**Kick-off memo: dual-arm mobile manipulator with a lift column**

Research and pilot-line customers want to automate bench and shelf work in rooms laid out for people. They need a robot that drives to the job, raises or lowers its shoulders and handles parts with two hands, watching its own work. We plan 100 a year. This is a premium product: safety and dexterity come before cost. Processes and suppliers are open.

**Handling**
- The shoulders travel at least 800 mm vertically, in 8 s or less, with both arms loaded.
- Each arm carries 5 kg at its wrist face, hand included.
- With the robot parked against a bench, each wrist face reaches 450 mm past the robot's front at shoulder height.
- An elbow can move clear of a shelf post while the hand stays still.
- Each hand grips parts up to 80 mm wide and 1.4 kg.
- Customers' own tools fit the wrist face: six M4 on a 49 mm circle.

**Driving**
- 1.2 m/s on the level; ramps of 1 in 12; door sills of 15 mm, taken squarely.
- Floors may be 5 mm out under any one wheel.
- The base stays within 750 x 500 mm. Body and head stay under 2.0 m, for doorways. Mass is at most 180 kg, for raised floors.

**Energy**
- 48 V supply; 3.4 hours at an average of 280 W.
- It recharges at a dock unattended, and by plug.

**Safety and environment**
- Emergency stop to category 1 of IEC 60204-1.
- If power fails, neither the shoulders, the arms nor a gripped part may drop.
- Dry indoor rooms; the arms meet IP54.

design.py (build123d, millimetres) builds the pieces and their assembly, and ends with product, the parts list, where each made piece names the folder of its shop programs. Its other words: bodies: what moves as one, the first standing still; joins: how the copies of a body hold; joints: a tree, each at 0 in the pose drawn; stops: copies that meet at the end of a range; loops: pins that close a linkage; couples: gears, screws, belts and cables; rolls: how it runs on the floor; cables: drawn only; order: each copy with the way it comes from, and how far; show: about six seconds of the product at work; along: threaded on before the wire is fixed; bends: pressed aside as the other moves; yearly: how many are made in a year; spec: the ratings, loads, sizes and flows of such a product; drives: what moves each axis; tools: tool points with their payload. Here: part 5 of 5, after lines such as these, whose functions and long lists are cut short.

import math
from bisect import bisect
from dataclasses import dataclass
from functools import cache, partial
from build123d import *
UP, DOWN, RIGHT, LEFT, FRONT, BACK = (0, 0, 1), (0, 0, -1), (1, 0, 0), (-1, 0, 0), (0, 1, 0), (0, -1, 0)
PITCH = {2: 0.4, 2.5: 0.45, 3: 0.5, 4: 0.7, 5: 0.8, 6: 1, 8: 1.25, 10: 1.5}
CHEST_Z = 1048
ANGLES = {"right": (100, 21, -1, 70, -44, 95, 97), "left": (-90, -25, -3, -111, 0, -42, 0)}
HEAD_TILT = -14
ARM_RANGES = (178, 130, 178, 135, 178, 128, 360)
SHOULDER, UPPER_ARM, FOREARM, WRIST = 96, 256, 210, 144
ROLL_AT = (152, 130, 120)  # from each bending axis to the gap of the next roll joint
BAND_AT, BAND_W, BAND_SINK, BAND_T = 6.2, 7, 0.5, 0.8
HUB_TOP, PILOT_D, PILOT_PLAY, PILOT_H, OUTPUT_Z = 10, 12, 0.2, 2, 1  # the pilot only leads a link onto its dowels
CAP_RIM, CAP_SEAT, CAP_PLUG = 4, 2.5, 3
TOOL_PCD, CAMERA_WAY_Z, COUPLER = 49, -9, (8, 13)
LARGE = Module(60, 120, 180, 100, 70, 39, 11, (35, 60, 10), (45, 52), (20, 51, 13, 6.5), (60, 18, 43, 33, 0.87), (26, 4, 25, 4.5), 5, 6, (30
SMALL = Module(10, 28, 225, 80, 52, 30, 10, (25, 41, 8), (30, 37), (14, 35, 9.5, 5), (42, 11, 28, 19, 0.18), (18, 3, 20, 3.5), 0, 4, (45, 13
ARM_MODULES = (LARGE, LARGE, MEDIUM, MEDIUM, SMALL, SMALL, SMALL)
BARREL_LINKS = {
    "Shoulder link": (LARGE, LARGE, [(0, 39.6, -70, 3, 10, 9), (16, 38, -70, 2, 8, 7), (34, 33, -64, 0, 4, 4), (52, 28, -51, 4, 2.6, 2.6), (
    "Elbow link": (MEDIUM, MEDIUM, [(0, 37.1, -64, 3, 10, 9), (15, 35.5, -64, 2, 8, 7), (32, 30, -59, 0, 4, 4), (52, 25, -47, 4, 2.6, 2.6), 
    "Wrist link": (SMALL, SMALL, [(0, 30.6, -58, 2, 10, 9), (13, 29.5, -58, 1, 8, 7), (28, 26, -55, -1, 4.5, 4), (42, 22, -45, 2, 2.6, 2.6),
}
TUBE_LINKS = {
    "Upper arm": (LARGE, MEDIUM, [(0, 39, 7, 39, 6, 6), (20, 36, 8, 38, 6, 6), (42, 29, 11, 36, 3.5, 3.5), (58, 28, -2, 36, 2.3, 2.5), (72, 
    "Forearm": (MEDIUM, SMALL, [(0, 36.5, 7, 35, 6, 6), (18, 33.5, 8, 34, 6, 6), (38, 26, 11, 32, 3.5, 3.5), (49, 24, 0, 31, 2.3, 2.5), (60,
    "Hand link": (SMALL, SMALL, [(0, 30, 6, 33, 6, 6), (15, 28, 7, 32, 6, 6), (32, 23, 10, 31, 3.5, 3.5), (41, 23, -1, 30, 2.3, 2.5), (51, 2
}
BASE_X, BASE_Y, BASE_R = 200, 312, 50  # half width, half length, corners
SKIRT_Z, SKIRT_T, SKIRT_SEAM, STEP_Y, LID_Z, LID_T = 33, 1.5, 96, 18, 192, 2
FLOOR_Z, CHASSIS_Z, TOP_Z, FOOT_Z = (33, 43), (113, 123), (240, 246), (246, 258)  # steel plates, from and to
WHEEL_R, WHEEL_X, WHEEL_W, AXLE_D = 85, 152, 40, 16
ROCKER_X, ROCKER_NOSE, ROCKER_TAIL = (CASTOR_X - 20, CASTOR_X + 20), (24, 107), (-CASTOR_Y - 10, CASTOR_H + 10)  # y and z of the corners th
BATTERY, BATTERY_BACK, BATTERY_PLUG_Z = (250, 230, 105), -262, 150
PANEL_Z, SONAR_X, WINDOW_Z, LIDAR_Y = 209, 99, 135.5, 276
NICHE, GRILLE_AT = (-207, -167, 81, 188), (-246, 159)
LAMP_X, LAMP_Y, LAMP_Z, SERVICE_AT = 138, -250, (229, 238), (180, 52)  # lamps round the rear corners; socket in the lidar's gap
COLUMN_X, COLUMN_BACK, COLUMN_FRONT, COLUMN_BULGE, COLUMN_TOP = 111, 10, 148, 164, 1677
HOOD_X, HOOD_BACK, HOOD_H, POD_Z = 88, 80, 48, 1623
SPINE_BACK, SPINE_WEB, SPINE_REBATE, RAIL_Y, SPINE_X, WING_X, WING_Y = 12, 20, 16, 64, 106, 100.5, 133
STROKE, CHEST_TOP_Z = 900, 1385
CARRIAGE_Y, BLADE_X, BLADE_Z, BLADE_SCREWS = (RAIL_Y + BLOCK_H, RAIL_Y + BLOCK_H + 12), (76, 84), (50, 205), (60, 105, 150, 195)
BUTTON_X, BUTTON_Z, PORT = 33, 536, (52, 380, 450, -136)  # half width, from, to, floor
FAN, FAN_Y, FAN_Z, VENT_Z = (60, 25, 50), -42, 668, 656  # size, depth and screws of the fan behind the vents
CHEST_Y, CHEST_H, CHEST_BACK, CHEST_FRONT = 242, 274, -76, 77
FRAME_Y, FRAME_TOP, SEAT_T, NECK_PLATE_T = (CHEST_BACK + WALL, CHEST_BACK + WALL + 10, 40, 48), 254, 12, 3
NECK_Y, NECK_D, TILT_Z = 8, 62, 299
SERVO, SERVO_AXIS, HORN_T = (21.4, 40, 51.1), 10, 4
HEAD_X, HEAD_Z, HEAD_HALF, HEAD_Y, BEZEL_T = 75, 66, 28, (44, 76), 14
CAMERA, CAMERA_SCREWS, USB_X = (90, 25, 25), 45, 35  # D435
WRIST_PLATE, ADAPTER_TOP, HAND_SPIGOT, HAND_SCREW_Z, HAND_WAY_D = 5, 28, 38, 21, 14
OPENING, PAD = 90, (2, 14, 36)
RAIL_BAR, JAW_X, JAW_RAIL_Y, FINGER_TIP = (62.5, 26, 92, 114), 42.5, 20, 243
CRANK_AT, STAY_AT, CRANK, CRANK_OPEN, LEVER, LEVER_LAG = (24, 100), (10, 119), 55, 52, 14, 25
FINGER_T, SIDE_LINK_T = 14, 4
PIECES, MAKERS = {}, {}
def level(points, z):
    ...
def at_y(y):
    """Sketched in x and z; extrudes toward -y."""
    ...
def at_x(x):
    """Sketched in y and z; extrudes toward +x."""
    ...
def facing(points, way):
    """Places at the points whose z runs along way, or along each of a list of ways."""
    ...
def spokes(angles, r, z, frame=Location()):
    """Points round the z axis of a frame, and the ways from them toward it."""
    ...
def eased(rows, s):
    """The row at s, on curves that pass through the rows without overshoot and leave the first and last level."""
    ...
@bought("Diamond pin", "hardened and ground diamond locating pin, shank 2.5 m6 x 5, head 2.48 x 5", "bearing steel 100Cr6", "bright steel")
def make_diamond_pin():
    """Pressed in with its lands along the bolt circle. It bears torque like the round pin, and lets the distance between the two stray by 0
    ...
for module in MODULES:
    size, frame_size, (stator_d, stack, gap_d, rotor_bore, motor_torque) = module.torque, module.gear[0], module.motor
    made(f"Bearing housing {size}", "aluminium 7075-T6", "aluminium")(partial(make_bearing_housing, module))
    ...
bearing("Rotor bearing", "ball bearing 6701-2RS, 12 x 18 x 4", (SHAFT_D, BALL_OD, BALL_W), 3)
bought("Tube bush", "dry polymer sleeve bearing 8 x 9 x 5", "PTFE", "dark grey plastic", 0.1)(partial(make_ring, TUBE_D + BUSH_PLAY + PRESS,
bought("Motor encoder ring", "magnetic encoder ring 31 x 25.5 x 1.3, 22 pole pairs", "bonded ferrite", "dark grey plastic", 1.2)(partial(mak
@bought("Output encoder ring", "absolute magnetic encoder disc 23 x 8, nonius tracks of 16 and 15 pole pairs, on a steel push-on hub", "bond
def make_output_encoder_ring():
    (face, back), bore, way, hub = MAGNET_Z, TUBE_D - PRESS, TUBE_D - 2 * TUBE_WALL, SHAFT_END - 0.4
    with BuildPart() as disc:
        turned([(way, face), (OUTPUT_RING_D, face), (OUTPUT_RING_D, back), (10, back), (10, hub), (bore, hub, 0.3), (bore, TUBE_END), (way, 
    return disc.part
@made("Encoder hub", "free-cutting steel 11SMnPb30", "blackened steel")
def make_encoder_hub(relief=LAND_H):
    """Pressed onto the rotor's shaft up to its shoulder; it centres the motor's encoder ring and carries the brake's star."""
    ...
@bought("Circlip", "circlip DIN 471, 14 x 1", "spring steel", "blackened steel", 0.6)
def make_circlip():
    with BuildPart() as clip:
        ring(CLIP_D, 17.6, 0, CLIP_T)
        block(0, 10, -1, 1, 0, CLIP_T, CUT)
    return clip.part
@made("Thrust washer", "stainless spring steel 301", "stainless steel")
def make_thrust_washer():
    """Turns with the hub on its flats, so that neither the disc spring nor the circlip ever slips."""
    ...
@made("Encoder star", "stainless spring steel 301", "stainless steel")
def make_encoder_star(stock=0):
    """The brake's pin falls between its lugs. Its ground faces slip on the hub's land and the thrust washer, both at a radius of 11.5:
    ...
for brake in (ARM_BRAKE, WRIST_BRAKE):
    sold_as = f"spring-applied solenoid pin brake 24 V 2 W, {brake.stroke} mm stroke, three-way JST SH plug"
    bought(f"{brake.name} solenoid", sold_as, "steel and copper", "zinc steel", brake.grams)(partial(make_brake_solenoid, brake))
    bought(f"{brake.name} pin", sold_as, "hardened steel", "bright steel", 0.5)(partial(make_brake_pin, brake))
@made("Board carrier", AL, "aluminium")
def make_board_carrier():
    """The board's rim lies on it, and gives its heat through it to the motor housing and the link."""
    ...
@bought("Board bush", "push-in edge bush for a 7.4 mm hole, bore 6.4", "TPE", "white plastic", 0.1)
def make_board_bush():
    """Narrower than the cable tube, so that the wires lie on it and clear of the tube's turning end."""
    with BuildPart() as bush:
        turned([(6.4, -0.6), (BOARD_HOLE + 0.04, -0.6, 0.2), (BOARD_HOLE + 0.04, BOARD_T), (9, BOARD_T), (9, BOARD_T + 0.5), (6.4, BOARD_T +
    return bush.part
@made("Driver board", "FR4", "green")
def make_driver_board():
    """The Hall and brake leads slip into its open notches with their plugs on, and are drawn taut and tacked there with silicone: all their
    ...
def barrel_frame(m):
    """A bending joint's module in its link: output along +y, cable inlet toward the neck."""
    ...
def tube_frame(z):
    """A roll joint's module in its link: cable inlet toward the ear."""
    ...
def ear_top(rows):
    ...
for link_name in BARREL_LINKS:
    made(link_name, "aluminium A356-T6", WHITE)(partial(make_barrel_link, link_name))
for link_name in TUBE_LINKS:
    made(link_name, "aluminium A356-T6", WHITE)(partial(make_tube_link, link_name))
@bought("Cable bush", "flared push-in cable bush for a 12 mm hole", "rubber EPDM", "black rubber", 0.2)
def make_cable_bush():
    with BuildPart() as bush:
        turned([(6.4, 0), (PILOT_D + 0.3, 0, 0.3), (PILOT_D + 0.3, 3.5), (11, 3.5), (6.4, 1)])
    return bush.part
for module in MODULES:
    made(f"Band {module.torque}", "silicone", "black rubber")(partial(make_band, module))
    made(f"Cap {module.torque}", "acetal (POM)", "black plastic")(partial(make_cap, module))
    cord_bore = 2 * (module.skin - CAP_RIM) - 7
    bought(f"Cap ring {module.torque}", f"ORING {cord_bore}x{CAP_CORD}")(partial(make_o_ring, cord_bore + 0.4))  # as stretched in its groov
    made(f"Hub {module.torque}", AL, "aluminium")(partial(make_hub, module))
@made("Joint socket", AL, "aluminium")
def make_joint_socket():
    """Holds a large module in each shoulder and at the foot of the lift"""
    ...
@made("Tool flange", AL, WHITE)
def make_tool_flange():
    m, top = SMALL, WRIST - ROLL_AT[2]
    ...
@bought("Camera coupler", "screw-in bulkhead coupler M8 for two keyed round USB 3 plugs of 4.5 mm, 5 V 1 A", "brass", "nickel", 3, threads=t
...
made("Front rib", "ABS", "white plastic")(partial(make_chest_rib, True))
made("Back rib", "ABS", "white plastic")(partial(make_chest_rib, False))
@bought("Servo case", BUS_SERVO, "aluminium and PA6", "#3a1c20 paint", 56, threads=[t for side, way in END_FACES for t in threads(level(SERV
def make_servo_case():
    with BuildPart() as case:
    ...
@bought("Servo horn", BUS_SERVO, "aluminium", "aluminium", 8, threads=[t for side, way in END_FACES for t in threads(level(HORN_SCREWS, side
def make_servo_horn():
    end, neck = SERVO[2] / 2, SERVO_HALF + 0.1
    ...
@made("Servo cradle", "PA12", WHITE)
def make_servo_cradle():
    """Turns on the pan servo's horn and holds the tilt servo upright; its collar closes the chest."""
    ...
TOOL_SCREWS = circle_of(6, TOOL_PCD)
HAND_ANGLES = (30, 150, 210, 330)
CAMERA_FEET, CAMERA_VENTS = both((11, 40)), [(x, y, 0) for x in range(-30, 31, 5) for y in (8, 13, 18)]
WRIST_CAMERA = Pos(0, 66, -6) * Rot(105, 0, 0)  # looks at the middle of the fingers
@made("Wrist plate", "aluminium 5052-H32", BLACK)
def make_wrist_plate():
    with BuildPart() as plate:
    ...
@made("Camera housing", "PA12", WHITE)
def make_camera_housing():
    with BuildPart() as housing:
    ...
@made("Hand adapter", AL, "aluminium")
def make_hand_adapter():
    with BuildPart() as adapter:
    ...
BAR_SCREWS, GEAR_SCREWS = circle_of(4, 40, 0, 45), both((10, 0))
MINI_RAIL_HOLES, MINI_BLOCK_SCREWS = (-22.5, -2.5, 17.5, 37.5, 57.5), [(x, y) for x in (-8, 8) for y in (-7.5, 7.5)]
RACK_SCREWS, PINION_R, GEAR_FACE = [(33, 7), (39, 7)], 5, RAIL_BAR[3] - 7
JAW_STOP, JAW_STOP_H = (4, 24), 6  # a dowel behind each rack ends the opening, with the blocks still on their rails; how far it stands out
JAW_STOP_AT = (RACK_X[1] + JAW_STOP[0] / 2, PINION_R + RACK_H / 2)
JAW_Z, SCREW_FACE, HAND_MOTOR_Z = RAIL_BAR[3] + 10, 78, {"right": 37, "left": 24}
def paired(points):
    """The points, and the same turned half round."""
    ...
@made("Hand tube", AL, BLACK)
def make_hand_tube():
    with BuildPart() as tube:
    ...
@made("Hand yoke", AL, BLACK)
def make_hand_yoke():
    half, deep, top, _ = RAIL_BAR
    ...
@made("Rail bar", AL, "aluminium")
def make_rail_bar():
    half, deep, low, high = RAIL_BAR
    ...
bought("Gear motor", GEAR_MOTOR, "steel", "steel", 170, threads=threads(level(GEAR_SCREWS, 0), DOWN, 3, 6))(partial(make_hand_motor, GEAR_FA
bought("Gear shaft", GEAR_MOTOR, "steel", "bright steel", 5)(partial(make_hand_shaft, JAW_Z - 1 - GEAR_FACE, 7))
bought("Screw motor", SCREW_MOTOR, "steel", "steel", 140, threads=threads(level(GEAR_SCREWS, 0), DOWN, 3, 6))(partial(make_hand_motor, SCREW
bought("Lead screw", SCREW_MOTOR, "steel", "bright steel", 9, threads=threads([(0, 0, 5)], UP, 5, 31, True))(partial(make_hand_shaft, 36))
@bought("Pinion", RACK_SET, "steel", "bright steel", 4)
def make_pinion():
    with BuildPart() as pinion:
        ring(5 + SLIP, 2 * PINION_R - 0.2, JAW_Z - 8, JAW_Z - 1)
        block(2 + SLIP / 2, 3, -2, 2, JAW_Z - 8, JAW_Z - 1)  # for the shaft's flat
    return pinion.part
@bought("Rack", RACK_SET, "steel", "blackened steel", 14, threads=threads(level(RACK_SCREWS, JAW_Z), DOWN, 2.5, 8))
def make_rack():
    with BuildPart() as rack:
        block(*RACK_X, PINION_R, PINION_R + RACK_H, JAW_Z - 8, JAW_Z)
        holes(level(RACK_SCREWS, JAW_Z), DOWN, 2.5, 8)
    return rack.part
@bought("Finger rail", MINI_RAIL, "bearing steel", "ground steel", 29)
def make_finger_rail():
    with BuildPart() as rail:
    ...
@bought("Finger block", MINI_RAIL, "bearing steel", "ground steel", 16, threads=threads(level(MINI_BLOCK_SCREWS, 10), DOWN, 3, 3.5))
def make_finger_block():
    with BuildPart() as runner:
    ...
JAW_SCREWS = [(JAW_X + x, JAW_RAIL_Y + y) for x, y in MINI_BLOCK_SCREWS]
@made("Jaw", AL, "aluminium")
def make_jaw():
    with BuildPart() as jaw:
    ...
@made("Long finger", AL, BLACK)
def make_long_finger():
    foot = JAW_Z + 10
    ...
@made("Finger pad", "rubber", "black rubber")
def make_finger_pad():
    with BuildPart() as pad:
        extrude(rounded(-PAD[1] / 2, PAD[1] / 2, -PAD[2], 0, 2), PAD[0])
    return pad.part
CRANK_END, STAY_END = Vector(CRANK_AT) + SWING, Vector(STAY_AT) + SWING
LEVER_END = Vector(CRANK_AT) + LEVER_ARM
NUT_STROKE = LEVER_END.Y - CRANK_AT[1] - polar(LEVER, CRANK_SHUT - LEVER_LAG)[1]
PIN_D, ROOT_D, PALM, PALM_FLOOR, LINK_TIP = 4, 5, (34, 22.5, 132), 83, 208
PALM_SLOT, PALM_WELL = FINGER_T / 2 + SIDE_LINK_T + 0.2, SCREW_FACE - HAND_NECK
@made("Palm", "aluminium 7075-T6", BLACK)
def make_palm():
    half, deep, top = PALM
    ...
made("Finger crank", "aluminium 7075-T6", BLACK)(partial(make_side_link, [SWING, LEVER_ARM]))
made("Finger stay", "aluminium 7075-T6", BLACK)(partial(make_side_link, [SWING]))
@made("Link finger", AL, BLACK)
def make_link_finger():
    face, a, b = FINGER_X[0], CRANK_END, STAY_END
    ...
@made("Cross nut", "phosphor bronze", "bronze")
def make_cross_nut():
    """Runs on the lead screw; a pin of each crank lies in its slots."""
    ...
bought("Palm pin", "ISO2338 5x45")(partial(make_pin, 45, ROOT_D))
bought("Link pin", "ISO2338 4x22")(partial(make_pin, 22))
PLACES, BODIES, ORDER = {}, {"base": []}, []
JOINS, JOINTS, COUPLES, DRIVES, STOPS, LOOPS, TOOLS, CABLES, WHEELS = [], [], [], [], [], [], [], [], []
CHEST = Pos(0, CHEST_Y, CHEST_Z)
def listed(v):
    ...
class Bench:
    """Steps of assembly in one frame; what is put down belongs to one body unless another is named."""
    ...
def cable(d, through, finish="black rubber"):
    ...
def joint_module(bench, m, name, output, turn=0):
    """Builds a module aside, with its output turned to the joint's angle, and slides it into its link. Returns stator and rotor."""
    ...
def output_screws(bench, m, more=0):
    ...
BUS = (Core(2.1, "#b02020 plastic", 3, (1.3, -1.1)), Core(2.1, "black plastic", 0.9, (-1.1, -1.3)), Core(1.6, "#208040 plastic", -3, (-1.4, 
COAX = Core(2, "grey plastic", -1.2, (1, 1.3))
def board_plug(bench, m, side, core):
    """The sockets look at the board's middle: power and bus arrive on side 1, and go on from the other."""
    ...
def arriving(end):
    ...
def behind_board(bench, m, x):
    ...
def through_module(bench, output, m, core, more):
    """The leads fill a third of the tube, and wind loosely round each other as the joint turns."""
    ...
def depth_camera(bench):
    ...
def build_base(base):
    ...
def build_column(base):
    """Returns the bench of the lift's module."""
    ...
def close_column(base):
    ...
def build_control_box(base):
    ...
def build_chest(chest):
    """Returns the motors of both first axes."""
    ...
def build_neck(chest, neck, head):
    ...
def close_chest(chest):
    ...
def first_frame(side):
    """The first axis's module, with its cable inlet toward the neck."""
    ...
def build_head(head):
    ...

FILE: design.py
def build_arm(chest, side, hand, first_motor):
    """Returns the bench of the tool flange, and the way of the wrist camera's cable."""
    seat, motor, usb = chest.at(first_frame(side)), first_motor, []
    frame = chest.frame * shoulder_frame(side) * Pos(0, 0, -SHOULDER)
    links = [name for pair in zip(BARREL_LINKS, TUBE_LINKS) for name in pair] + ["Tool flange"]
    for k, (link, m, angle, limit) in enumerate(zip(links, ARM_MODULES, ANGLES[hand], ARM_RANGES), 1):
        name, body = f"{hand} J{k}", f"{hand} link {k}"
        if k > 1:
            motor = joint_module(seat, m, name, body, angle + 180 * (link not in TUBE_LINKS))
            seat.band(m, -BAND_AT)
        seat.joint(name, "hinge", body, range=[-limit - angle, limit - angle])
        DRIVES.append({"joint": name, "by": motor, "rated": m.torque, "peak": m.peak, "speed": m.speed, "brake": True})
        case, after, more = seat, ARM_MODULES[min(k, 6)], m.ear * (link in TUBE_LINKS)
        if link in TUBE_LINKS:
            rows = TUBE_LINKS[link][2]
            here = Bench(chest.steps, frame * Rot(0, angle, 0), body)
            output = here.at(barrel_frame(m))
            casting = here.put(link, FRONT, 10)
            output_screws(output, m, m.ear)
            output.put("Cable bush", UP, 10, Pos(0, 0, OUTPUT_Z + PILOT_H + m.ear), press=casting)
            lid = output.at(Pos(0, 0, ear_top(rows) - m.mouth)).aside()
            cap = lid.put(f"Cap {m.torque}")
            cord = lid.step([lid.copy(f"Cap ring {m.torque}", Pos(0, 0, -CAP_PLUG / 2))], in_place="opened")[0]
            output.take(f"{name} cap", lid, UP, 10)
            JOINS.extend([[cord, cap, "press"], [cord, casting, "press"]])
            frame, seat = here.frame * Pos(0, 0, rows[-1][0]), here.at(tube_frame(rows[-1][0]))
            way = lambda x: [output.via((x, 11, OUTPUT_Z + PILOT_H + 11 + m.ear), FRONT), here.via((-x, sum(eased(rows, m.skin)[1:3]) / 2 + m.ear / 2, m.skin), (0, -0.25, 1))]
        else:
            output = Bench(chest.steps, frame * Rot(0, 0, angle), body)
            hub = output.put(f"Hub {m.torque}", UP, 10)
            output_screws(output, m)
            output.put("Cable bush", UP, 10, Pos(0, 0, OUTPUT_Z + PILOT_H), press=hub)
            if link in BARREL_LINKS:
                here = output.at(Pos(0, 0, BARREL_LINKS[link][2][-1][0]))
                here.put(link, UP, 15)
                frame, seat = here.frame, here.at(barrel_frame(after))
                way = lambda x: [output.via((x, -3, 14), (0, -0.5, 1)), seat.via((-x, -after.skin - 5, after.rear + 2), (0, 0.6, -1)), behind_board(seat, after, x)]
            else:
                output.put(link, UP, 15)
                seat = output.at(Pos(0, 0, WRIST - ROLL_AT[2]))
            output.band(m, BAND_AT)
        for core in BUS:
            onward = [seat.via((*core.bunched, HAND_MOTOR_Z[hand]), UP)] if link == "Tool flange" else [*way(core.x), arriving(board_plug(seat, after, 1, core))]
            cable(core.d, [board_plug(case, m, -1, core), *through_module(case, output, m, core, more), *onward], core.finish)
        usb += through_module(case, output, m, COAX, more) + ([] if link == "Tool flange" else way(COAX.x))
    TOOLS.append({"on": f"Tool flange-{len(PLACES['Tool flange'])}", "at": seat.point(), "payload_kg": 5})
    seat.put("Camera coupler", FRONT, 15, facing([(0, m.skin, CAMERA_WAY_Z)], FRONT)[0])
    return seat, usb


def build_wrist_camera(tool, hand):
    eye = tool.aside()
    eye.put("Camera housing")
    lens = eye.at(WRIST_CAMERA)
    depth_camera(lens)
    lens.screws("ISO4762", 3, 6, [(x, -3, 0) for x, _, _ in CAMERA_HOLES], BACK)
    eye.put("Wrist plate", BACK, 20)
    eye.screws("ISO4762", 3, 10, level(CAMERA_FEET, -5), DOWN)
    tool.take(f"{hand} wrist camera", eye, UP, 20)
    adapter = tool.aside()
    adapter.grommets("Hand grommet", [(0, 0, -3)], DOWN, adapter.put("Hand adapter"))
    tool.take(f"{hand} hand adapter", adapter, UP, 15)
    tool.screws("ISO4762", 4, 20, level(TOOL_SCREWS, 13), UP)


def mount_hand(tool, name, hand):
    tool.take(name, hand, UP, 20)
    points, ways = spokes(HAND_ANGLES, 59 / 2 - 0.6, HAND_SCREW_Z)
    tool.screws("ISO10642", 3, 14, points, [-w for w in ways], 20)

def build_parallel_hand(tool):
    hand = tool.aside()
    bar = hand.put("Rail bar")
    stops = hand.dowels(*JAW_STOP, paired([(*JAW_STOP_AT, RAIL_BAR[3] + JAW_STOP_H - JAW_STOP[1])]), UP, bar)
    motor = hand.step([hand.copy("Gear motor", Pos(0, 0, GEAR_FACE)), hand.copy("Gear shaft", Pos(0, 0, GEAR_FACE), "right pinion")], DOWN, 40)
    hand.screws("ISO4762", 3, 8, level(GEAR_SCREWS, RAIL_BAR[3] - 3.5), UP)
    hand.put("Hand yoke", DOWN, 60)
    hand.put("Hand tube", DOWN, 45)
    hand.screws("ISO4762", 3, 40, level(BAR_SCREWS, RAIL_BAR[3] - 4), UP)
    pinion, racks, pads = hand.put("Pinion", UP, 15, body="right pinion", glue=motor[1]), [], []
    hand.joint("right pinion", "hinge", "right pinion", at=(0, 0, GEAR_FACE))
    for name, turn in (("right grip", 0), ("right thumb", 180)):
        side = hand.at(Rot(0, 0, turn))
        jaw = side.at(body=name)
        side.put("Finger rail", UP, 15, Pos(0, JAW_RAIL_Y, RAIL_BAR[3]))
        side.screws("ISO4762", 3, 8, [(x, JAW_RAIL_Y, RAIL_BAR[3] + 3) for x in MINI_RAIL_HOLES], UP)
        jaw.put("Finger block", RIGHT, 35, Pos(JAW_X, JAW_RAIL_Y, RAIL_BAR[3]))
        slide = jaw.aside()
        slide.put("Jaw")
        racks.append(rack := slide.put("Rack", DOWN, 10))
        slide.screws("ISO4762", 2.5, 10, level(RACK_SCREWS, JAW_Z + 5), UP)
        jaw.take(f"{name} jaw", slide, UP, 15)
        jaw.screws("ISO4762", 3, 8, level(JAW_SCREWS[:2], JAW_Z + 5), UP)
        finger = jaw.put("Long finger", UP, 10)
        jaw.screws("ISO4762", 3, 25, level(JAW_SCREWS[2:], JAW_Z + 22), UP)
        pads.append(jaw.put("Finger pad", LEFT, 10, Pos(0, 0, FINGER_TIP - 2) * at_x(OPENING / 2).location, glue=finger))
        side.joint(name, "slide", name, LEFT, (JAW_X, JAW_RAIL_Y, JAW_Z), **({} if turn else {"range": [0, OPENING / 2]}))
        COUPLES.append({"follows": name, "drive": "right pinion", "ratio": math.radians(PINION_R), "between": [rack, pinion], "unit": True} if turn else
                       {"follows": "right pinion", "drive": name, "ratio": math.degrees(1 / PINION_R), "between": [pinion, rack], "unit": True})
    STOPS.append({"joint": "right grip", "at": 0, "between": [racks[0], stops[0]]})
    STOPS.append({"joint": "right grip", "at": OPENING / 2, "between": pads})
    DRIVES.append({"joint": "right grip", "by": motor, "rated": 50, "peak": 100, "speed": 50, "brake": True})
    mount_hand(tool, "right hand", hand)


def build_linkage_hand(tool):
    hand, face = tool.aside(), SCREW_FACE
    palm = hand.put("Palm")
    motor = hand.step([hand.copy("Screw motor", Pos(0, 0, face)), hand.copy("Lead screw", Pos(0, 0, face), "left lead screw")], DOWN, 105)
    hand.screws("ISO4762", 3, 10, level(GEAR_SCREWS, PALM_FLOOR), UP)
    works, roots = tool.aside(), []
    nut = works.put("Cross nut", place=Pos(0, 0, LEVER_END.Y), body="left nut")
    for k, turn in ((1, 0), (2, 180)):
        side = works.at(Rot(0, 0, turn))
        crank, stay, finger = (f"left {part} {k}" for part in ("crank", "stay", "finger"))
        spot = lambda p, y=0: (Vector(p).X, y, Vector(p).Y)
        lying = lambda p, y: Pos(spot(p)) * at_y(y).location
        pins = [side.put("Link pin", FRONT, 25, lying(LEVER_END, 11), crank)]
        near = side.put("Finger crank", FRONT, 10, lying(CRANK_AT, PALM_SLOT - 0.1), crank, press=pins[0])
        pins.append(side.put("Link pin", BACK, 10, lying(CRANK_END, 11), crank, press=near))
        tip = side.put("Link finger", BACK, 25, body=finger)
        side.put("Finger pad", LEFT, 10, Pos(0, 0, LINK_TIP - 1) * at_x(OPENING / 2).location, finger, glue=tip)
        pins.append(side.put("Link pin", FRONT, 25, lying(STAY_END, 11), stay))
        side.put("Finger stay", FRONT, 10, lying(STAY_AT, PALM_SLOT - 0.1), stay, press=pins[2])
        side.put("Finger stay", BACK, 10, lying(STAY_AT, -FINGER_T / 2 - 0.1), stay, press=pins[2])
        far = side.put("Finger crank", BACK, 10, lying(CRANK_AT, -FINGER_T / 2 - 0.1), crank, press=pins[0])
        JOINS.append([far, pins[1], "press"])
        roots += [Rot(0, 0, turn) * lying(p, PALM[1]) for p in (CRANK_AT, STAY_AT)]
        side.joint(crank, "hinge", crank, BACK, spot(CRANK_AT))
        side.joint(stay, "hinge", stay, BACK, spot(STAY_AT))
        side.joint(finger, "hinge", finger, BACK, spot(CRANK_END), crank)
        LOOPS.append({"between": [finger, stay], "at": side.point(spot(STAY_END)), "axis": side.way(BACK)})
        LOOPS.append({"between": ["left nut", crank], "type": "slot", "at": side.point(spot(LEVER_END)), "axis": side.way(BACK), "along": side.way(RIGHT)})
    hand.take("left linkage", works, UP, 45)
    for place in roots:
        hand.put("Palm pin", FRONT, 50, place, press=palm)
    hand.joint("left grip", "slide", "left nut", DOWN, (0, 0, LEVER_END.Y), range=[0, round(NUT_STROKE, 2)])
    hand.joint("left lead screw", "hinge", "left lead screw", at=(0, 0, face))
    COUPLES.append({"follows": "left lead screw", "drive": "left grip", "ratio": 360 / PITCH[5], "between": [motor[1], nut]})
    DRIVES.append({"joint": "left grip", "by": motor, "rated": 400, "peak": 600, "speed": 13})
    mount_hand(tool, "left hand", hand)


base_bench = Bench(ORDER)
chest_bench = base_bench.at(CHEST, "chest")
neck_bench = chest_bench.at(Pos(0, NECK_Y), "neck")
head_bench = neck_bench.at(Pos(0, 0, TILT_Z) * Rot(HEAD_TILT, 0, 0), "head")
build_base(base_bench)
lift_bench = build_column(base_bench)
close_column(base_bench)
build_control_box(base_bench)
first_motors = build_chest(chest_bench)
build_neck(chest_bench, neck_bench, head_bench)
close_chest(chest_bench)
build_head(head_bench)
tool_benches, arm_ways = {}, {}
for sign, hand, build_hand in ((1, "right", build_parallel_hand), (-1, "left", build_linkage_hand)):
    tool_benches[hand], arm_ways[hand] = build_arm(chest_bench, sign, hand, first_motors[hand])
    build_wrist_camera(tool_benches[hand], hand)
    build_hand(tool_benches[hand])


# ---------------------------------------------------------------- Cables

# Where a cable ends, and the way it leaves
ENDS = {
    "Service socket": base_bench.via((SERVICE_AT[0] - 18, SERVICE_WAY[1], LID_Z + 22), LEFT),
    "Charging socket": base_bench.via((NICHE_X - 18, NICHE_Y, CHARGE_Z), LEFT),
    "Dock contacts": base_bench.via((0, DOCK_Y, DOCK_MIDDLE), BACK),
    "Contact edge": base_bench.via(EDGE_WAY, BACK),
    "Edge link": base_bench.via(EDGE_LINK[0], BACK),
    "Rear edge": base_bench.via(EDGE_LINK[1], FRONT),
    "Speaker": base_bench.via((BASE_X - SKIRT_T - 16, *GRILLE_AT), LEFT),
    "Lidar": base_bench.via((0, LIDAR_Y, LID_Z + LID_T), DOWN),
    "Base camera": base_bench.via((USB_X, BASE_CAMERA_Y, WINDOW_Z), BACK),
    "Box stop": base_bench.at(desk_frame(-BUTTON_X)).via((0, 0, -34), DOWN),
    "Start button": base_bench.at(desk_frame(BUTTON_X)).via((0, 0, -30), DOWN),
    "Port sockets": base_bench.via((0, PORT[3] + 26, PORT_Z), FRONT),
    "Rear camera": base_bench.via((0, COLUMN_BACK - 3, POD_Z), FRONT),
    "Top camera": base_bench.via((0, COLUMN_BULGE - 9, LID_Z_TOP + HOOD_H / 2), BACK),
    "Pan servo 1": chest_bench.via((-SERVO[0] / 2, NECK_Y - 20, FRAME_TOP - 38), LEFT),
    "Pan servo 2": chest_bench.via((-4, NECK_Y + SERVO_AXIS - SERVO[1], FRAME_TOP - 30), BACK),
    "Tilt servo": neck_bench.via((-5, -SERVO[0] / 2, TILT_Z - 12), BACK),
    "Head camera": head_bench.via((USB_X, HEAD_CAMERA_Y, HEAD_Z), BACK),
}
for pole, sign, hand in ((1, 1, "Right"), (2, -1, "Left")):
    ENDS[f"Main switch {pole}"] = base_bench.via((NICHE_X - 22, NICHE_Y, SWITCH_Z + 7 * sign), LEFT)
    ENDS[f"Battery {pole}"] = base_bench.via((105, BATTERY_BACK - 9, BATTERY_PLUG_Z + 9 * sign), RIGHT)
    ENDS[f"Base stop {pole}"] = base_bench.via((9.5 * sign, 29 - BASE_Y, PANEL_Z), (sign, 0, 0))
    ENDS[f"Fan {pole}"] = base_bench.via((-FAN[0] / 2, FAN_Y + 10 + sign, FAN_Z - 15), LEFT)
    ENDS[f"{hand} lamp"] = base_bench.via(LAMP_WAYS[pole - 1], FRONT)
    ENDS[f"Limit sensor {pole}"] = base_bench.via((SENSOR_X, SPINE_WEB + 9, SENSOR_Z[pole - 1] + 6 * sign), (0, 0, sign))
    ENDS[f"{hand} sonar"] = base_bench.via((sign * SONAR_X, 14 - BASE_Y, PANEL_Z), FRONT)
    ENDS[f"{hand} wheel"] = base_bench.via((sign * ROCKER_X[0], 0, WHEEL_R), (-sign, 0, 0), f"{hand.lower()} rocker")
    ENDS[f"{hand} coupler 1"] = tool_benches[hand.lower()].via((0, SMALL.skin + 1.5 - COUPLER[1], CAMERA_WAY_Z), BACK)
    ENDS[f"{hand} coupler 2"] = tool_benches[hand.lower()].via((0, SMALL.skin + 1.5, CAMERA_WAY_Z), (0, 1, -0.4))
for end_name, end_bench in (("Lift", lift_bench), ("Right arm", chest_bench.at(first_frame(1))), ("Left arm", chest_bench.at(first_frame(-1)))):
    ENDS.update({f"{end_name} {k}": board_plug(end_bench, LARGE, 1, core) for k, core in enumerate(BUS, 1)})
for unit_name, electric in UNITS.items():
    unit_bench = (chest_bench if "chest" in electric.on else base_bench).at(UNIT_PLANES[electric.on].location * electric.place)
    ENDS.update({f"{unit_name} {k}": unit_bench.via((x, y + PLUG_OUT, z), FRONT) for k, (x, y, z) in enumerate(electric.mouths, 1)})


def lead(d, start, end, *way, finish="black rubber"):
    """A cable between two ends. A plain point on its way lies on the base, or on the chest once the cable has got there."""
    through = [ENDS[start]]
    for p in way:
        bench = base_bench if through[-1][0] == "base" else chest_bench
        through.append([bench.body, bench.point(p), None] if isinstance(p, tuple) else p)
    through.append(arriving(ENDS[end]))
    for before, p, after in zip(through, through[1:], through[2:]):
        p[2] = p[2] or listed(((Vector(p[1]) - Vector(before[1])).normalized() + (Vector(after[1]) - Vector(p[1])).normalized()).normalized())
    cable(d, through, finish)


def behind_beam(x, y, way):
    """Up or down through the chassis plate's front way, so far off its middle."""
    return [base_bench.via(Vector(CHASSIS_WAYS[0][:2]) + (x, y, z), way) for z in CHASSIS_Z[::way[2]]]


def up_spine(x, top):
    return [base_bench.via((x, SPINE_WEB + 6, z), UP) for z in (SPINE_WAYS[0][1] + 70, top)]


def hanging_loop(k):
    """Up the spine, over into its clamp, down, and up into the carriage's clamp: long enough for the whole stroke."""
    x, crown, back, front = LOOP_X + LOOP_WAYS[k], 16, SPINE_WEB + 6, CARRIAGE_Y[0] - 6
    fixed, moving = LOOP_Z[0] + 8, CHEST_Z + LOOP_Z[1] + 8
    low = (fixed + moving - STROKE / 2) / 2 - 20
    hang = [((crown, back, fixed + crown - x), LEFT), ((x, back, fixed), DOWN), ((x, back, low), DOWN), ((x, (back + front) / 2, low - (front - back) / 2), FRONT), ((x, front, low), UP)]
    return [*up_spine(2 * crown - x, fixed), *[base_bench.via(*p) for p in hang], base_bench.via((x, front, moving), UP, "chest")]


def through_slot(side, upper):
    """Up behind the carriage, through the clamp at its top edge, outward over that edge, and over a blade into the chest."""
    x, z, held = side * sum(BLADE_X) / 2, BLADE_Z[1] + 18 + 8 * upper, side * (GUIDE_X + LOOP_WAYS[3 - upper])
    clamp = [chest_bench.via((held, CARRIAGE_Y[0] - 6 - CHEST_Y, GUIDE_Z + dz), UP) for dz in (-7, 7)]
    return [*clamp, chest_bench.via((side * 56, sum(CARRIAGE_Y) / 2 - CHEST_Y, z), (side, 0.5, 0)), *[chest_bench.via((x, y, z), FRONT) for y in (COLUMN_FRONT - 20 - CHEST_Y, FRAME_Y[0] + 2)]]


def into_socket(bench, x):
    return [bench.via((x, -LARGE.skin - 2, LARGE.board_top - 6), FRONT), behind_board(bench, LARGE, x)]


def into_shoulder(side, x):
    return into_socket(chest_bench.at(first_frame(side)), x)


def through_neck(x):
    return [chest_bench.via((x, -36, FRAME_TOP - 6), UP), chest_bench.via((x, -26, FRAME_TOP + 6), FRONT), neck_bench.via((x, -19, CHEST_H - 4), UP), neck_bench.via((x, -20, CHEST_H + 5), UP)]


INTO_HEAD = [head_bench.via((14, -12, 12), (0, 0.4, 1)), head_bench.via((20, 8, 52), (0.4, 1, 1))]
for hand in ("right", "left"):
    ENDS[f"{hand.title()} camera"] = tool_benches[hand].at(WRIST_CAMERA).via((USB_X, 0, 0), BACK)

# Base
lead(8, "Battery 1", "Main switch 1", (138, -250, 163), (138, -205, 163))
lead(8, "Main switch 2", "Fuse box 1", (134, -173, 149), (143, -86, 147), (120, 4, 144))
lead(6, "Battery 2", "Fuse box 2", (128, -260, 141), (134, -73, 139), (118, 12, 137))
lead(6, "Charging socket", "Fuse box 3", (144, -178, 100), (156, -162, 83), (186, -162, 96), (186, -159, 126), (173, -132, 137), (131, -30, 153), (108, 24, 147))
lead(6, "Dock contacts", "Fuse box 4", (0, 262, 74), base_bench.via((0, 256, 60), DOWN), (1, 249, 44), (5, 232, 37), (13, 208, 38), (30, 180, 52), (40, 169, 80), *behind_beam(-4, 4, UP), (43, 152, 165), (44, 126, 177), (57, 94, 177), (72, 36, 175), (82, 28, 156))
lead(8, "Fuse box 5", "Safety relay 1", (80, 19, 165), (101, 35, 185), (80, 142, 159))
lead(8, "Fuse box 6", "Safety relay 2", (75, 20, 173), (86, 77, 186), (65, 123, 167))
lead(4, "Fuse box 7", "Logic converter 1", (65, 22, 176), (90, -11, 231), (92, -11, 348), (92, -11, 403), (93, -11, 437), (97, -10, 564), (96, -11, 585), (85, -21, 591))
lead(4, "Fuse box 8", "Navigation computer 1", (19, 32, 143))
lead(8, "Safety relay 3", "Arm converter 1", (80, 165, 161), (89, 120, 171), (102, 22, 177), (97, -10, 218), (99, -20, 278), (86, -20, 369), (50, -20, 401))
lead(8, "Safety relay 6", "Wheel driver 2", (91, 209, 150), (58, 175, 149), *behind_beam(4, -2, DOWN), (47, 152, 90), (43, 124, 82), (39, 77, 101), (34, 27, 103), (28, 16, 76))
lead(3, "Safety relay 4", "Right controller 2", (93, 177, 159), (97, 141, 165), (107, 22, 180), (98, -9, 232), (100, -13, 266), (107, -24, 399), (108, -25, 412))
lead(3, "Safety relay 5", "Left controller 3", (91, 189, 153), (51, 143, 166), (-7, 74, 177), (-64, 7, 197), (-91, -13, 239), (-92, -14, 245), (-104, -30, 411), (-105, -30, 433))
lead(3, "Safety relay 7", "Base stop 1", (93, 199, 160), (100, 165, 165), (122, 5, 187), (128, -52, 192), (126, -260, 206), (120, -266, 207))
lead(3, "Safety relay 8", "Navigation computer 13", (93, 225, 152), (24, 174, 168), (-57, 114, 189), (-122, 34, 167))
lead(3, "Safety relay 9", "Wheel driver 4", (86, 235, 146), (48, 200, 143), (35, 174, 145), *behind_beam(-4, -6, DOWN), (33, 147, 94), (-19, 54, 83), (-22, 28, 73))
lead(3, "Contact edge", "Safety relay 10", (7, 270, 40), (36, 200, 46), (46, 177, 74), *behind_beam(3, 6, UP), (52, 177, 136), (60, 190, 139), (72, 210, 136), (88, 246, 143))
lead(3, "Rear edge", "Edge link", (-20, -270, 48), (-28, -190, 84), (-38, -110, 95), (-42, -20, 95), (-44, 70, 95), (-42, 135, 88), (-36, 172, 60), (-28, 212, 43), (-21, 268, 40))
lead(3, "Base stop 2", "Box stop", (-100, -272, 200), (-136, -255, 205), (-136, -44, 210), (-110, -22, 215), (-96, -22, 240), (-93, -28, 354), (-93, -57, 392), (-84, -66, 406), (-68, -76, 436))
lead(6, "Wheel driver 1", "Right wheel", (78, 8, 76))
lead(6, "Wheel driver 5", "Left wheel", (-78, 8, 76))
lead(3, "Wheel driver 3", "Navigation computer 2", (0, 23, 75), (-1, 2, 107), (-1, -1, 124))
lead(3, "Service socket", "Navigation computer 3", (144, 37, 198), (132, 35, 183), (92, 18, 184), (14, 30, 154))
lead(3, "Speaker", "Navigation computer 4", (150, -230, 180), (140, -50, 185), (100, -8, 172), (-15, 5, 160))
lead(3, "Right sonar", "Navigation computer 5", (130, -266, 215), (137, -42, 215), (110, -25, 200), (-20, -10, 175))
lead(2, "Right lamp", "Navigation computer 6", (150, -307.5, 233), (160, -295, 230), (146, -240, 222), (142, -45, 222), (110, -26, 208), (-30, -15, 185))
lead(4, "Navigation computer 7", "Ethernet switch 4", (-73, 23, 172), (-95, -12, 241), (-90, -12, 556), (-81, -19, 592))
lead(4, "Lidar", "Navigation computer 8", (-17, 218, 177), (-65, 59, 176), (-71, 32, 161))
lead(3, "Base camera", "Navigation computer 9", (30, 262, 140), (-20, 215, 165), (-88, 150, 172), (-92, 40, 170))
lead(3, "Inertial unit 1", "Navigation computer 10", (-95, 170, 155), (-104, 140, 172), (-104, 40, 170))
lead(2, "Left lamp", "Navigation computer 11", (-150, -307.5, 233), (-160, -295, 230), (-144, -240, 200), (-138, -50, 165), (-114, -10, 155))
lead(3, "Left sonar", "Navigation computer 12", (-130, -268, 190), (-138, -200, 160), (-138, -50, 148), (-118, -10, 144))

# Through the column to the chest
lead(6, "Right controller 7", "Chest terminals 5", (118, -19, 516), (45, -4, 627), (26, 31, 645), *hanging_loop(3), *through_slot(1, False), (58, -44, 206))
lead(6, "Left controller 1", "Chest terminals 2", (-114, -30, 498), (-84, -33, 586), (-63, -14, 611), (-40, 7, 634), (-26, 25, 644), (24, 38, 681), (44, 30, 695), *hanging_loop(0), *through_slot(-1, False), (-59, -45, 201))
lead(6, "Lower hub 2", "Chest hub 7", (-17, -59, 526), (-10, -56, 553), (-3, -53, 578), (7, -47, 606), (24, -16, 628), (32, 1, 638), (38, 24, 646), (41, 31, 660), (42, 31, 670), (41, 25, 691), *hanging_loop(1), *through_slot(-1, True), (-74, -48, 214), (-59, -49, 178))
lead(6, "Logic converter 7", "Chest hub 1", (23, -10, 619), (26, 0, 632), (32, 26, 650), *hanging_loop(2), *through_slot(1, True), (74, -48, 214), (59, -49, 178))

# Control box and column
lead(6, "Arm converter 2", "Right controller 1", (11, -24, 392), (118, -36, 379))
lead(6, "Arm converter 3", "Left controller 4", (-119, 2, 406))
lead(3, "Right controller 4", "Limit sensor 1", (101, 1, 489), (-29, 6, 632), (-34, 29, 628))
lead(3, "Right controller 5", "Limit sensor 2", (104, -10, 489), (79, -6, 511), (-30, 3, 630), (-35, 7, 639), (-40, 25, 648), *up_spine(SENSOR_X, SENSOR_Z[1] - 60))
lead(3, "Right controller 6", "Ethernet switch 2", (-32, -11, 588))
lead(3, "Left controller 2", "Ethernet switch 5", (-109, -19, 479), (-103, -24, 577), (-88, -26, 589))
lead(3, "Computer 1", "Ethernet switch 3", (-48, -83, 483), (-48, -60, 525), (-52, -52, 598), (-50, -36, 598))
lead(3, "Logic converter 5", "Ethernet switch 1", (3, -29, 606), (-20, -30, 595))
lead(3, "Logic converter 2", "Start button", (45, -48, 601), (30, -79, 515))
lead(4, "Logic converter 3", "Computer 6", (48, -43, 606), (43, -63, 570))
lead(4, "Logic converter 4", "Lower hub 4", (19, -46, 602))
lead(1.4, "Logic converter 6", "Fan 1", (0, -33, 622), (-42, -33, 632), finish=BUS[0].finish)
lead(1.4, "Logic converter 6", "Fan 2", (0, -35, 622), (-42, -35, 632))
lead(3, "Computer 3", "Port sockets")
lead(3, "Computer 5", "Wireless module 1", (42, -92, 475))
lead(3, "Computer 2", "Lower hub 1", (-32, -76, 513))
lead(3, "Lower hub 3", "Rear camera", (-21, -55, 594), (-27, -9, 632), (-29, 29, 642), *up_spine(-34, SENSOR_Z[1] - 90), (-26, 26, 1420), (-24, 28, 1490), (-14, 38, 1524), (-6, 42, 1546), (0, 42, 1593), (-1, 40, 1622))
lead(3, "Lower hub 5", "Top camera", (23, -56, 546), (24, -52, 605), (10, -32, 613), (-35, -1, 646), (-36, 23, 648), (-40, 27, 665), *up_spine(-51, 1600), (13, 78, 1656), (37, 92, 1671), (39, 99, 1683))

# Lift, chest, head and arms
for pole, bus_core in enumerate(BUS, 1):
    lead(bus_core.d, "Right controller 3", f"Lift {pole}", (110, 12, 396), (107, 135, 397), *into_socket(lift_bench, bus_core.x), finish=bus_core.finish)
    lead(bus_core.d, "Chest terminals 4", f"Right arm {pole}", *into_shoulder(1, bus_core.x), finish=bus_core.finish)
    lead(bus_core.d, "Chest terminals 3", f"Left arm {pole}", *into_shoulder(-1, bus_core.x), finish=bus_core.finish)
lead(COAX.d, "Chest hub 2", "Right coupler 1", (51, -28, 175), *into_shoulder(1, COAX.x), *arm_ways["right"])
lead(COAX.d, "Chest hub 6", "Left coupler 1", (-56, 7, 196), *into_shoulder(-1, COAX.x), *arm_ways["left"])
for hand in ("right", "left"):
    lead(3.5, f"{hand.title()} coupler 2", f"{hand.title()} camera", tool_benches[hand].via((16, 50, -28), (1, 0.9, -0.4)))
lead(3, "Chest hub 3", "Voice module 1", (28, -43, 125), (23, -29, 121))
lead(2.6, "Chest terminals 1", "Servo adapter 3", (-36, 1, 8))
lead(2.6, "Chest hub 5", "Servo adapter 2", (-23, -42, 124), (-30, -31, 107), (-54, 3, 32))
lead(2.6, "Servo adapter 1", "Pan servo 1", (-55, 23, 34), (-45, 14, 80), (-24, -6, 183))
lead(2.6, "Pan servo 2", "Tilt servo", *through_neck(-4))
lead(2.6, "Chest hub 4", "Head camera", *through_neck(5), *INTO_HEAD)


def arm_pose(right, left):
    return {f"{hand} J{k}": angle for hand, angles in (("right", right), ("left", left)) for k, angle in enumerate(angles, 1)}

def copies(name):
    return [place * MAKERS[name]() for place in PLACES[name]]


if __name__ == "__main__":
    assembly = Compound(children=[
        *copies("Floor plate"),  # Floor plate
        *copies("Floor post"),  # Floor post
        *copies("Pivot block"),  # Pivot block
        *copies("Countersunk screw M8x20"),  # Countersunk screw M8x20
        *copies("Wheel driver"),  # Wheel driver
        *copies("Cap screw M3x8"),  # Cap screw M3x8
        *copies("Rocker"),  # Rocker
        *copies("Pivot bush"),  # Pivot bush
        *copies("Pivot pin"),  # Pivot pin
        *copies("Wheel axle"),  # Wheel axle
        *copies("Wheel brake"),  # Wheel brake
        *copies("Wheel hub"),  # Wheel hub
        *copies("Brake lining"),  # Brake lining
        *copies("Tyre"),  # Tyre
        *copies("Set screw M8x10"),  # Set screw M8x10
        *copies("Castor stem"),  # Castor stem
        *copies("Castor fork"),  # Castor fork
        *copies("Castor wheels"),  # Castor wheels
        *copies("Pivot washer"),  # Pivot washer
        *copies("Cap screw M8x20"),  # Cap screw M8x20
        *copies("Chassis plate"),  # Chassis plate
        *copies("Grommet"),  # Grommet
        *copies("Post"),  # Post
        *copies("Dock funnel"),  # Dock funnel
        *copies("Dock contacts"),  # Dock contacts
        *copies("Cap screw M4x12"),  # Cap screw M4x12
        *copies("Castor beam"),  # Castor beam
        *copies("Beam fork"),  # Beam fork
        *copies("Dowel 6x20"),  # Dowel 6x20
        *copies("Beam pin"),  # Beam pin
        *copies("Battery strap"),  # Battery strap
        *copies("Battery"),  # Battery
        *copies("Cap screw M5x12"),  # Cap screw M5x12
        *copies("Navigation computer"),  # Navigation computer
        *copies("Fuse box"),  # Fuse box
        *copies("Safety relay"),  # Safety relay
        *copies("Inertial unit"),  # Inertial unit
        *copies("Camera bracket"),  # Camera bracket
        *copies("Depth camera"),  # Depth camera
        *copies("Camera glass"),  # Camera glass
        *copies("Cap screw M3x5"),  # Cap screw M3x5
        *copies("Rear skirt"),  # Rear skirt
        *copies("Front skirt"),  # Front skirt
        *copies("Skirt lug"),  # Skirt lug
        *copies("Lid lug"),  # Lid lug
        *copies("Switch niche"),  # Switch niche
        *copies("Main switch"),  # Main switch
        *copies("Charging socket"),  # Charging socket
        *copies("Start nut"),  # Start nut
        *copies("Speaker"),  # Speaker
        *copies("Stop button"),  # Stop button
        *copies("Stop nut"),  # Stop nut
        *copies("Right corner lamp"),  # Right corner lamp
        *copies("Sonar"),  # Sonar
        *copies("Wheel arch"),  # Wheel arch
        *copies("Left corner lamp"),  # Left corner lamp
        *copies("Contact edge"),  # Contact edge
        *copies("Cap screw M4x10"),  # Cap screw M4x10
        *copies("Base lid"),  # Base lid
        *copies("Small grommet"),  # Small grommet
        *copies("Service socket"),  # Service socket
        *copies("Nut M3"),  # Nut M3
        *copies("Lidar"),  # Lidar
        *copies("Button screw M4x6"),  # Button screw M4x6
        *copies("Top plate"),  # Top plate
        *copies("Countersunk screw M6x16"),  # Countersunk screw M6x16
        *copies("Foot plate"),  # Foot plate
        *copies("Spine"),  # Spine
        *copies("Loop clamp"),  # Loop clamp
        *copies("Cap screw M3x16"),  # Cap screw M3x16
        *copies("Countersunk screw M8x35"),  # Countersunk screw M8x35
        *copies("Deck"),  # Deck
        *copies("Rail"),  # Rail
        *copies("Cap screw M5x16"),  # Cap screw M5x16
        *copies("Rail block"),  # Rail block
        *copies("Buffer"),  # Buffer
        *copies("Cap screw M8x30"),  # Cap screw M8x30
        *copies("Limit sensor"),  # Limit sensor
        *copies("Cap screw M3x10"),  # Cap screw M3x10
        *copies("Joint socket"),  # Joint socket
        *copies("Cap screw M6x12"),  # Cap screw M6x12
        *copies("Bearing housing 60"),  # Bearing housing 60
        *copies("Output bearing 60 inner"),  # Output bearing 60 inner
        *copies("Output bearing 60 outer"),  # Output bearing 60 outer
        *copies("Bearing shim 60"),  # Bearing shim 60
        *copies("Output flange 60"),  # Output flange 60
        *copies("Seal 60"),  # Seal 60
        *copies("Dowel 2.5x10"),  # Dowel 2.5x10
        *copies("Diamond pin"),  # Diamond pin
        *copies("Dowel 4x24"),  # Dowel 4x24
        *copies("Flexspline 60"),  # Flexspline 60
        *copies("Cap screw M2x12"),  # Cap screw M2x12
        *copies("Cable tube 60"),  # Cable tube 60
        *copies("Rotor shaft 60"),  # Rotor shaft 60
        *copies("Rotor 60"),  # Rotor 60
        *copies("Tube bush"),  # Tube bush
        *copies("Motor housing 60"),  # Motor housing 60
        *copies("Stator 60"),  # Stator 60
        *copies("Rotor bearing inner"),  # Rotor bearing inner
        *copies("Rotor bearing outer"),  # Rotor bearing outer
        *copies("Bearing plate 60"),  # Bearing plate 60
        *copies("Wave generator 60"),  # Wave generator 60
        *copies("Circular spline 60"),  # Circular spline 60
        *copies("Cap screw M2.5x30"),  # Cap screw M2.5x30
        *copies("Encoder hub"),  # Encoder hub
        *copies("Motor encoder ring"),  # Motor encoder ring
        *copies("Encoder star"),  # Encoder star
        *copies("Thrust washer"),  # Thrust washer
        *copies("Disc spring 60"),  # Disc spring 60
        *copies("Circlip"),  # Circlip
        *copies("Output encoder ring"),  # Output encoder ring
        *copies("Brake solenoid"),  # Brake solenoid
        *copies("Brake pin"),  # Brake pin
        *copies("Cap screw M2x4"),  # Cap screw M2x4
        *copies("Board carrier"),  # Board carrier
        *copies("Driver board"),  # Driver board
        *copies("Board bush"),  # Board bush
        *copies("Cap screw M2x14"),  # Cap screw M2x14
        *copies("Countersunk screw M3x8"),  # Countersunk screw M3x8
        *copies("Drive pulley"),  # Drive pulley
        *copies("Cap screw M4x25"),  # Cap screw M4x25
        *copies("Idler axle"),  # Idler axle
        *copies("Cap screw M6x16"),  # Cap screw M6x16
        *copies("Jack block"),  # Jack block
        *copies("Cap screw M5x20"),  # Cap screw M5x20
        *copies("Idler bearing inner"),  # Idler bearing inner
        *copies("Idler bearing outer"),  # Idler bearing outer
        *copies("Idler pulley"),  # Idler pulley
        *copies("Idler washer"),  # Idler washer
        *copies("Button screw M8x16"),  # Button screw M8x16
        *copies("Carriage plate"),  # Carriage plate
        *copies("Blade"),  # Blade
        *copies("Belt anchor"),  # Belt anchor
        *copies("Sensor flag"),  # Sensor flag
        *copies("Countersunk screw M4x20"),  # Countersunk screw M4x20
        *copies("Belt"),  # Belt
        *copies("Cap screw M6x35"),  # Cap screw M6x35
        *copies("Belt clamp"),  # Belt clamp
        *copies("Cap screw M4x16"),  # Cap screw M4x16
        *copies("Right outer brush"),  # Right outer brush
        *copies("Left outer brush"),  # Left outer brush
        *copies("Right cheek"),  # Right cheek
        *copies("Cheek rib"),  # Cheek rib
        *copies("Left cheek"),  # Left cheek
        *copies("Column nose"),  # Column nose
        *copies("Column cover"),  # Column cover
        *copies("Button screw M4x8"),  # Button screw M4x8
        *copies("Front strip"),  # Front strip
        *copies("Right brush strip"),  # Right brush strip
        *copies("Left brush strip"),  # Left brush strip
        *copies("Column lid"),  # Column lid
        *copies("Button screw M4x12"),  # Button screw M4x12
        *copies("Camera hood"),  # Camera hood
        *copies("Column camera"),  # Column camera
        *copies("Cap screw M3x6"),  # Cap screw M3x6
        *copies("Camera pod"),  # Camera pod
        *copies("Rack post"),  # Rack post
        *copies("Rack plate"),  # Rack plate
        *copies("Arm converter"),  # Arm converter
        *copies("Right controller"),  # Right controller
        *copies("Left controller"),  # Left controller
        *copies("Logic converter"),  # Logic converter
        *copies("Ethernet switch"),  # Ethernet switch
        *copies("Countersunk screw M4x12"),  # Countersunk screw M4x12
        *copies("Computer"),  # Computer
        *copies("Lower hub"),  # Lower hub
        *copies("Wireless module"),  # Wireless module
        *copies("Cowl"),  # Cowl
        *copies("Cowl rib"),  # Cowl rib
        *copies("Port well"),  # Port well
        *copies("Fan duct"),  # Fan duct
        *copies("Fan"),  # Fan
        *copies("Cap screw M3x30"),  # Cap screw M3x30
        *copies("Port plate"),  # Port plate
        *copies("Port sockets"),  # Port sockets
        *copies("Button screw M3x6"),  # Button screw M3x6
        *copies("Tapping screw 2.9x9.5"),  # Tapping screw 2.9x9.5
        *copies("Start button"),  # Start button
        *copies("Seam bead"),  # Seam bead
        *copies("Tray"),  # Tray
        *copies("Chest plate"),  # Chest plate
        *copies("Shoulder seat"),  # Shoulder seat
        *copies("Countersunk screw M5x20"),  # Countersunk screw M5x20
        *copies("Chest back"),  # Chest back
        *copies("Back rib"),  # Back rib
        *copies("Countersunk screw M3x10"),  # Countersunk screw M3x10
        *copies("Chest hub"),  # Chest hub
        *copies("Chest tie"),  # Chest tie
        *copies("Countersunk screw M5x16"),  # Countersunk screw M5x16
        *copies("Chest floor"),  # Chest floor
        *copies("Chest terminals"),  # Chest terminals
        *copies("Servo adapter"),  # Servo adapter
        *copies("Voice module"),  # Voice module
        *copies("Neck plate"),  # Neck plate
        *copies("Servo case"),  # Servo case
        *copies("Servo horn"),  # Servo horn
        *copies("Cap screw M2x8"),  # Cap screw M2x8
        *copies("Servo cradle"),  # Servo cradle
        *copies("Cap screw M2x6"),  # Cap screw M2x6
        *copies("Chest front"),  # Chest front
        *copies("Front rib"),  # Front rib
        *copies("Tapping screw 2.9x13"),  # Tapping screw 2.9x13
        *copies("Right shoulder cover"),  # Right shoulder cover
        *copies("Right shoulder trim"),  # Right shoulder trim
        *copies("Left shoulder cover"),  # Left shoulder cover
        *copies("Left shoulder trim"),  # Left shoulder trim
        *copies("Head bezel"),  # Head bezel
        *copies("Neck"),  # Neck
        *copies("Head dome"),  # Head dome
        *copies("Tapping screw 2.9x16"),  # Tapping screw 2.9x16
        *copies("Tapping screw 2.2x6.5"),  # Tapping screw 2.2x6.5
        *copies("Hub 60"),  # Hub 60
        *copies("Cable bush"),  # Cable bush
        *copies("Shoulder link"),  # Shoulder link
        *copies("Band 60"),  # Band 60
        *copies("Upper arm"),  # Upper arm
        *copies("Cap screw M4x30"),  # Cap screw M4x30
        *copies("Cap 60"),  # Cap 60
        *copies("Cap ring 60"),  # Cap ring 60
        *copies("Bearing housing 30"),  # Bearing housing 30
        *copies("Output bearing 30 inner"),  # Output bearing 30 inner
        *copies("Output bearing 30 outer"),  # Output bearing 30 outer
        *copies("Bearing shim 30"),  # Bearing shim 30
        *copies("Output flange 30"),  # Output flange 30
        *copies("Seal 30"),  # Seal 30
        *copies("Dowel 3x24"),  # Dowel 3x24
        *copies("Flexspline 30"),  # Flexspline 30
        *copies("Cable tube 30"),  # Cable tube 30
        *copies("Rotor shaft 30"),  # Rotor shaft 30
        *copies("Rotor 30"),  # Rotor 30
        *copies("Motor housing 30"),  # Motor housing 30
        *copies("Stator 30"),  # Stator 30
        *copies("Bearing plate 30"),  # Bearing plate 30
        *copies("Wave generator 30"),  # Wave generator 30
        *copies("Circular spline 30"),  # Circular spline 30
        *copies("Disc spring 30"),  # Disc spring 30
        *copies("Band 30"),  # Band 30
        *copies("Hub 30"),  # Hub 30
        *copies("Elbow link"),  # Elbow link
        *copies("Forearm"),  # Forearm
        *copies("Cap 30"),  # Cap 30
        *copies("Cap ring 30"),  # Cap ring 30
        *copies("Bearing housing 10"),  # Bearing housing 10
        *copies("Output bearing 10 inner"),  # Output bearing 10 inner
        *copies("Output bearing 10 outer"),  # Output bearing 10 outer
        *copies("Bearing shim 10"),  # Bearing shim 10
        *copies("Output flange 10"),  # Output flange 10
        *copies("Seal 10"),  # Seal 10
        *copies("Dowel 3x20"),  # Dowel 3x20
        *copies("Flexspline 10"),  # Flexspline 10
        *copies("Cable tube 10"),  # Cable tube 10
        *copies("Rotor shaft 10"),  # Rotor shaft 10
        *copies("Rotor 10"),  # Rotor 10
        *copies("Motor housing 10"),  # Motor housing 10
        *copies("Stator 10"),  # Stator 10
        *copies("Bearing plate 10"),  # Bearing plate 10
        *copies("Wave generator 10"),  # Wave generator 10
        *copies("Circular spline 10"),  # Circular spline 10
        *copies("Cap screw M2.5x25"),  # Cap screw M2.5x25
        *copies("Disc spring 10"),  # Disc spring 10
        *copies("Wrist brake solenoid"),  # Wrist brake solenoid
        *copies("Wrist brake pin"),  # Wrist brake pin
        *copies("Band 10"),  # Band 10
        *copies("Hub 10"),  # Hub 10
        *copies("Cap screw M3x20"),  # Cap screw M3x20
        *copies("Wrist link"),  # Wrist link
        *copies("Hand link"),  # Hand link
        *copies("Cap 10"),  # Cap 10
        *copies("Cap ring 10"),  # Cap ring 10
        *copies("Tool flange"),  # Tool flange
        *copies("Camera coupler"),  # Camera coupler
        *copies("Camera housing"),  # Camera housing
        *copies("Wrist plate"),  # Wrist plate
        *copies("Hand adapter"),  # Hand adapter
        *copies("Hand grommet"),  # Hand grommet
        *copies("Cap screw M4x20"),  # Cap screw M4x20
        *copies("Rail bar"),  # Rail bar
        *copies("Gear motor"),  # Gear motor
        *copies("Gear shaft"),  # Gear shaft
        *copies("Hand yoke"),  # Hand yoke
        *copies("Hand tube"),  # Hand tube
        *copies("Cap screw M3x40"),  # Cap screw M3x40
        *copies("Pinion"),  # Pinion
        *copies("Finger rail"),  # Finger rail
        *copies("Finger block"),  # Finger block
        *copies("Jaw"),  # Jaw
        *copies("Rack"),  # Rack
        *copies("Cap screw M2.5x10"),  # Cap screw M2.5x10
        *copies("Long finger"),  # Long finger
        *copies("Cap screw M3x25"),  # Cap screw M3x25
        *copies("Finger pad"),  # Finger pad
        *copies("Countersunk screw M3x14"),  # Countersunk screw M3x14
        *copies("Palm"),  # Palm
        *copies("Screw motor"),  # Screw motor
        *copies("Lead screw"),  # Lead screw
        *copies("Cross nut"),  # Cross nut
        *copies("Link pin"),  # Link pin
        *copies("Finger crank"),  # Finger crank
        *copies("Link finger"),  # Link finger
        *copies("Finger stay"),  # Finger stay
        *copies("Palm pin"),  # Palm pin
    ])

product = {
    "name": "Dual-arm mobile manipulator with lift column",
    "yearly": 100,
    "pieces": PIECES,
    "bodies": BODIES,
    "joins": JOINS,
    "joints": JOINTS,
    "stops": STOPS,
    "loops": LOOPS,
    "couples": COUPLES,
    "bends": [[f"{hand} {brush}-1", f"Blade-{k}"] for brush in BRUSHES for k, hand in ((1, "Right"), (2, "Left"))],
    "drives": DRIVES,
    "tools": TOOLS,
    "rolls": {"along": [0, 1, 0], "wheels": WHEELS},
    # Rails
    #   48 V, 50 A: battery (60 A fuse), main breaker, fuse box, on 6 mm2. Branches: logic converter 7.5 A on 0.75 mm2, navigation computer 3 A on 0.5 mm2,
    #     arm converter (27 A at most) and wheel driver (30 A at most), each with a 35 A fuse and a contactor of its own, and on 6 mm2 all the way
    #     arms and wheels never peak together, since the base only creeps while the arms work: 41 A in all at most
    #   24 V, 50 A: arm converter to both arm controllers, and from each a bus fused at 20 A through the hanging loop to the chest terminals; the lift's own is fused at 10 A
    #     the bus is two PTFE wires of 1.5 mm2 with a 20 A plug each, and a CAN pair. An arm takes 100 W in use and 200 W at most (8.3 A), and its controller slows it before 480 W
    #   12 V, 20 A: logic converter, started by the start button, a fused lead each to computer, fan, Ethernet switch, lower hub and, through the hanging loop, the chest hub
    #   12 V, 5 A: servo adapter, from a 3 A tap of the left arm's bus, so that the arms' contactor cuts the head too
    #   5 V, 3 A: from each hub, over USB
    #   charge, 15 A: socket and dock contacts, each behind a blocking diode, through the fuse box to the battery's charge port
    #     the dock's contacts are dead: their relay is open until the navigation computer finds the charger's voltage on them
    # Drives
    #   J1 to J7 of each arm: a driver board each, chained on the arm's bus through the hollow shafts. Yellow leads to the stator's three phases and its Hall switches; both encoders' chips lie on the board
    #     the largest motor's phases carry 13 A at rated torque and 25 A for a second; holding a load, it takes only its 25 W of heat from the bus
    #   brakes of J1 to J7 and the lift: a switch on the joint's board, blue lead; they fall in without current. J7 cannot turn unpowered, so the count of turns that its board stores stays true
    #   lift: a joint module like J1, on the right controller's second bus; both limit sensors on that controller's inputs
    #   wheels: hub motors with encoders and brakes, one cable each to the wheel driver (2 x 15 A and two brake outputs), which the navigation computer leads over CAN
    #   head pan and tilt: bus servos in a chain from the servo adapter, which the computer leads through the chest hub
    # Sensors and stops
    #   wrist and head cameras, voice module: chest hub; top and rear cameras: lower hub; lidar, base camera, sonars, inertial unit, speaker, lamps, service socket: navigation computer
    #     through each arm the camera's lead is a loose bundle of micro-coaxial cores, as in gimbals, with round 4.5 mm plugs; a short USB-C lead goes on from the coupler in the tool flange
    #   both stop buttons in series, and both contact edges in series: inputs of the safety relay (stop category 1). Its undelayed contacts open within 20 ms, in two channels, on a lead each
    #     to the wheel driver and both arm controllers, which brake at once whatever the computers ask; a broken lead is a stop. The controllers pass it on to the computer, which halts the head
    #     arms and lift stand within 0.3 s, and their contactor cuts them, the grippers and the head after 0.5 s; the wheels stand within 1.5 s, and are cut after 2 s; the brakes fall in at rest
    #   the navigation computer reads the stop on a fourth lead, and reports the lidar's fields on it: 1.5 m ahead of anything the base starts to slow to 0.1 m/s,
    #     from which it stops in 7 of the contact edge's 12 mm at 1 m/s2; outside the travel pose, with only 0.3 m/s2, it slows to 0.05 m/s instead, and stops in 5
    #   the wheel driver holds reversing to 0.05 m/s, from which the base stops in 5 of the rear edge's 12 mm, even at 0.3 m/s2
    #   travel pose (chest at the bottom, upper arms back beside the column, forearms up): each controller closes a contact in its stop lead only there.
    #     Unless both are closed, the relay holds the wheel driver to 0.3 m/s and 0.3 m/s2, and the inertial unit stops the base on more than 1 degree of slope
    "cables": CABLES,
    "order": ORDER,
    "show": [
        {"move": {"roll": 400, "head tilt": -20, **arm_pose((-12, 37, 1, 15, -31, -51, -40), (-17, -38, 37, 26, 36, 16, 40))}, "seconds": 1.5},
        {"move": {"lift": -230}, "seconds": 1.6},
        {"move": {"right grip": 28, "left grip": 7}, "seconds": 0.6},
        {"move": {"lift": 230, "head pan": -45, "head tilt": 0, **arm_pose((-34, 3, -9, -14, 6, -35, 50), (15, 0, 29, 55, 29, -15, -50))}, "seconds": 3.1},
        {"move": {"right grip": 0, "left grip": 0}, "seconds": 0.6},
    ],
    # It stands on three points, the pivots of the castor beam and both rockers. A slope and a stop add up, and a stop at 1 m/s2 equals 5.8 degrees. With 5 kg on each arm:
    #   with the chest at the top and the arms stretched ahead it tips at 8.3, against the 2.8 that the relay leaves it; the tyres pass 133 N at friction 0.5, and need 79
    #   with both arms stretched to one side it may lean onto the beam's stop, and stands on that side's rocker and front castor;
    #     the arm controllers block that reach while the base drives or stands on more than 1 degree, and the wheels stay braked as long as it lasts
    #   with the arms stretched back it leans 3.5 degrees onto the rockers' stops, and stands on the rear castors
    "spec": {"grams": 157000, "volts": 48, "watts": 280, "run_hours": 3.4},
}
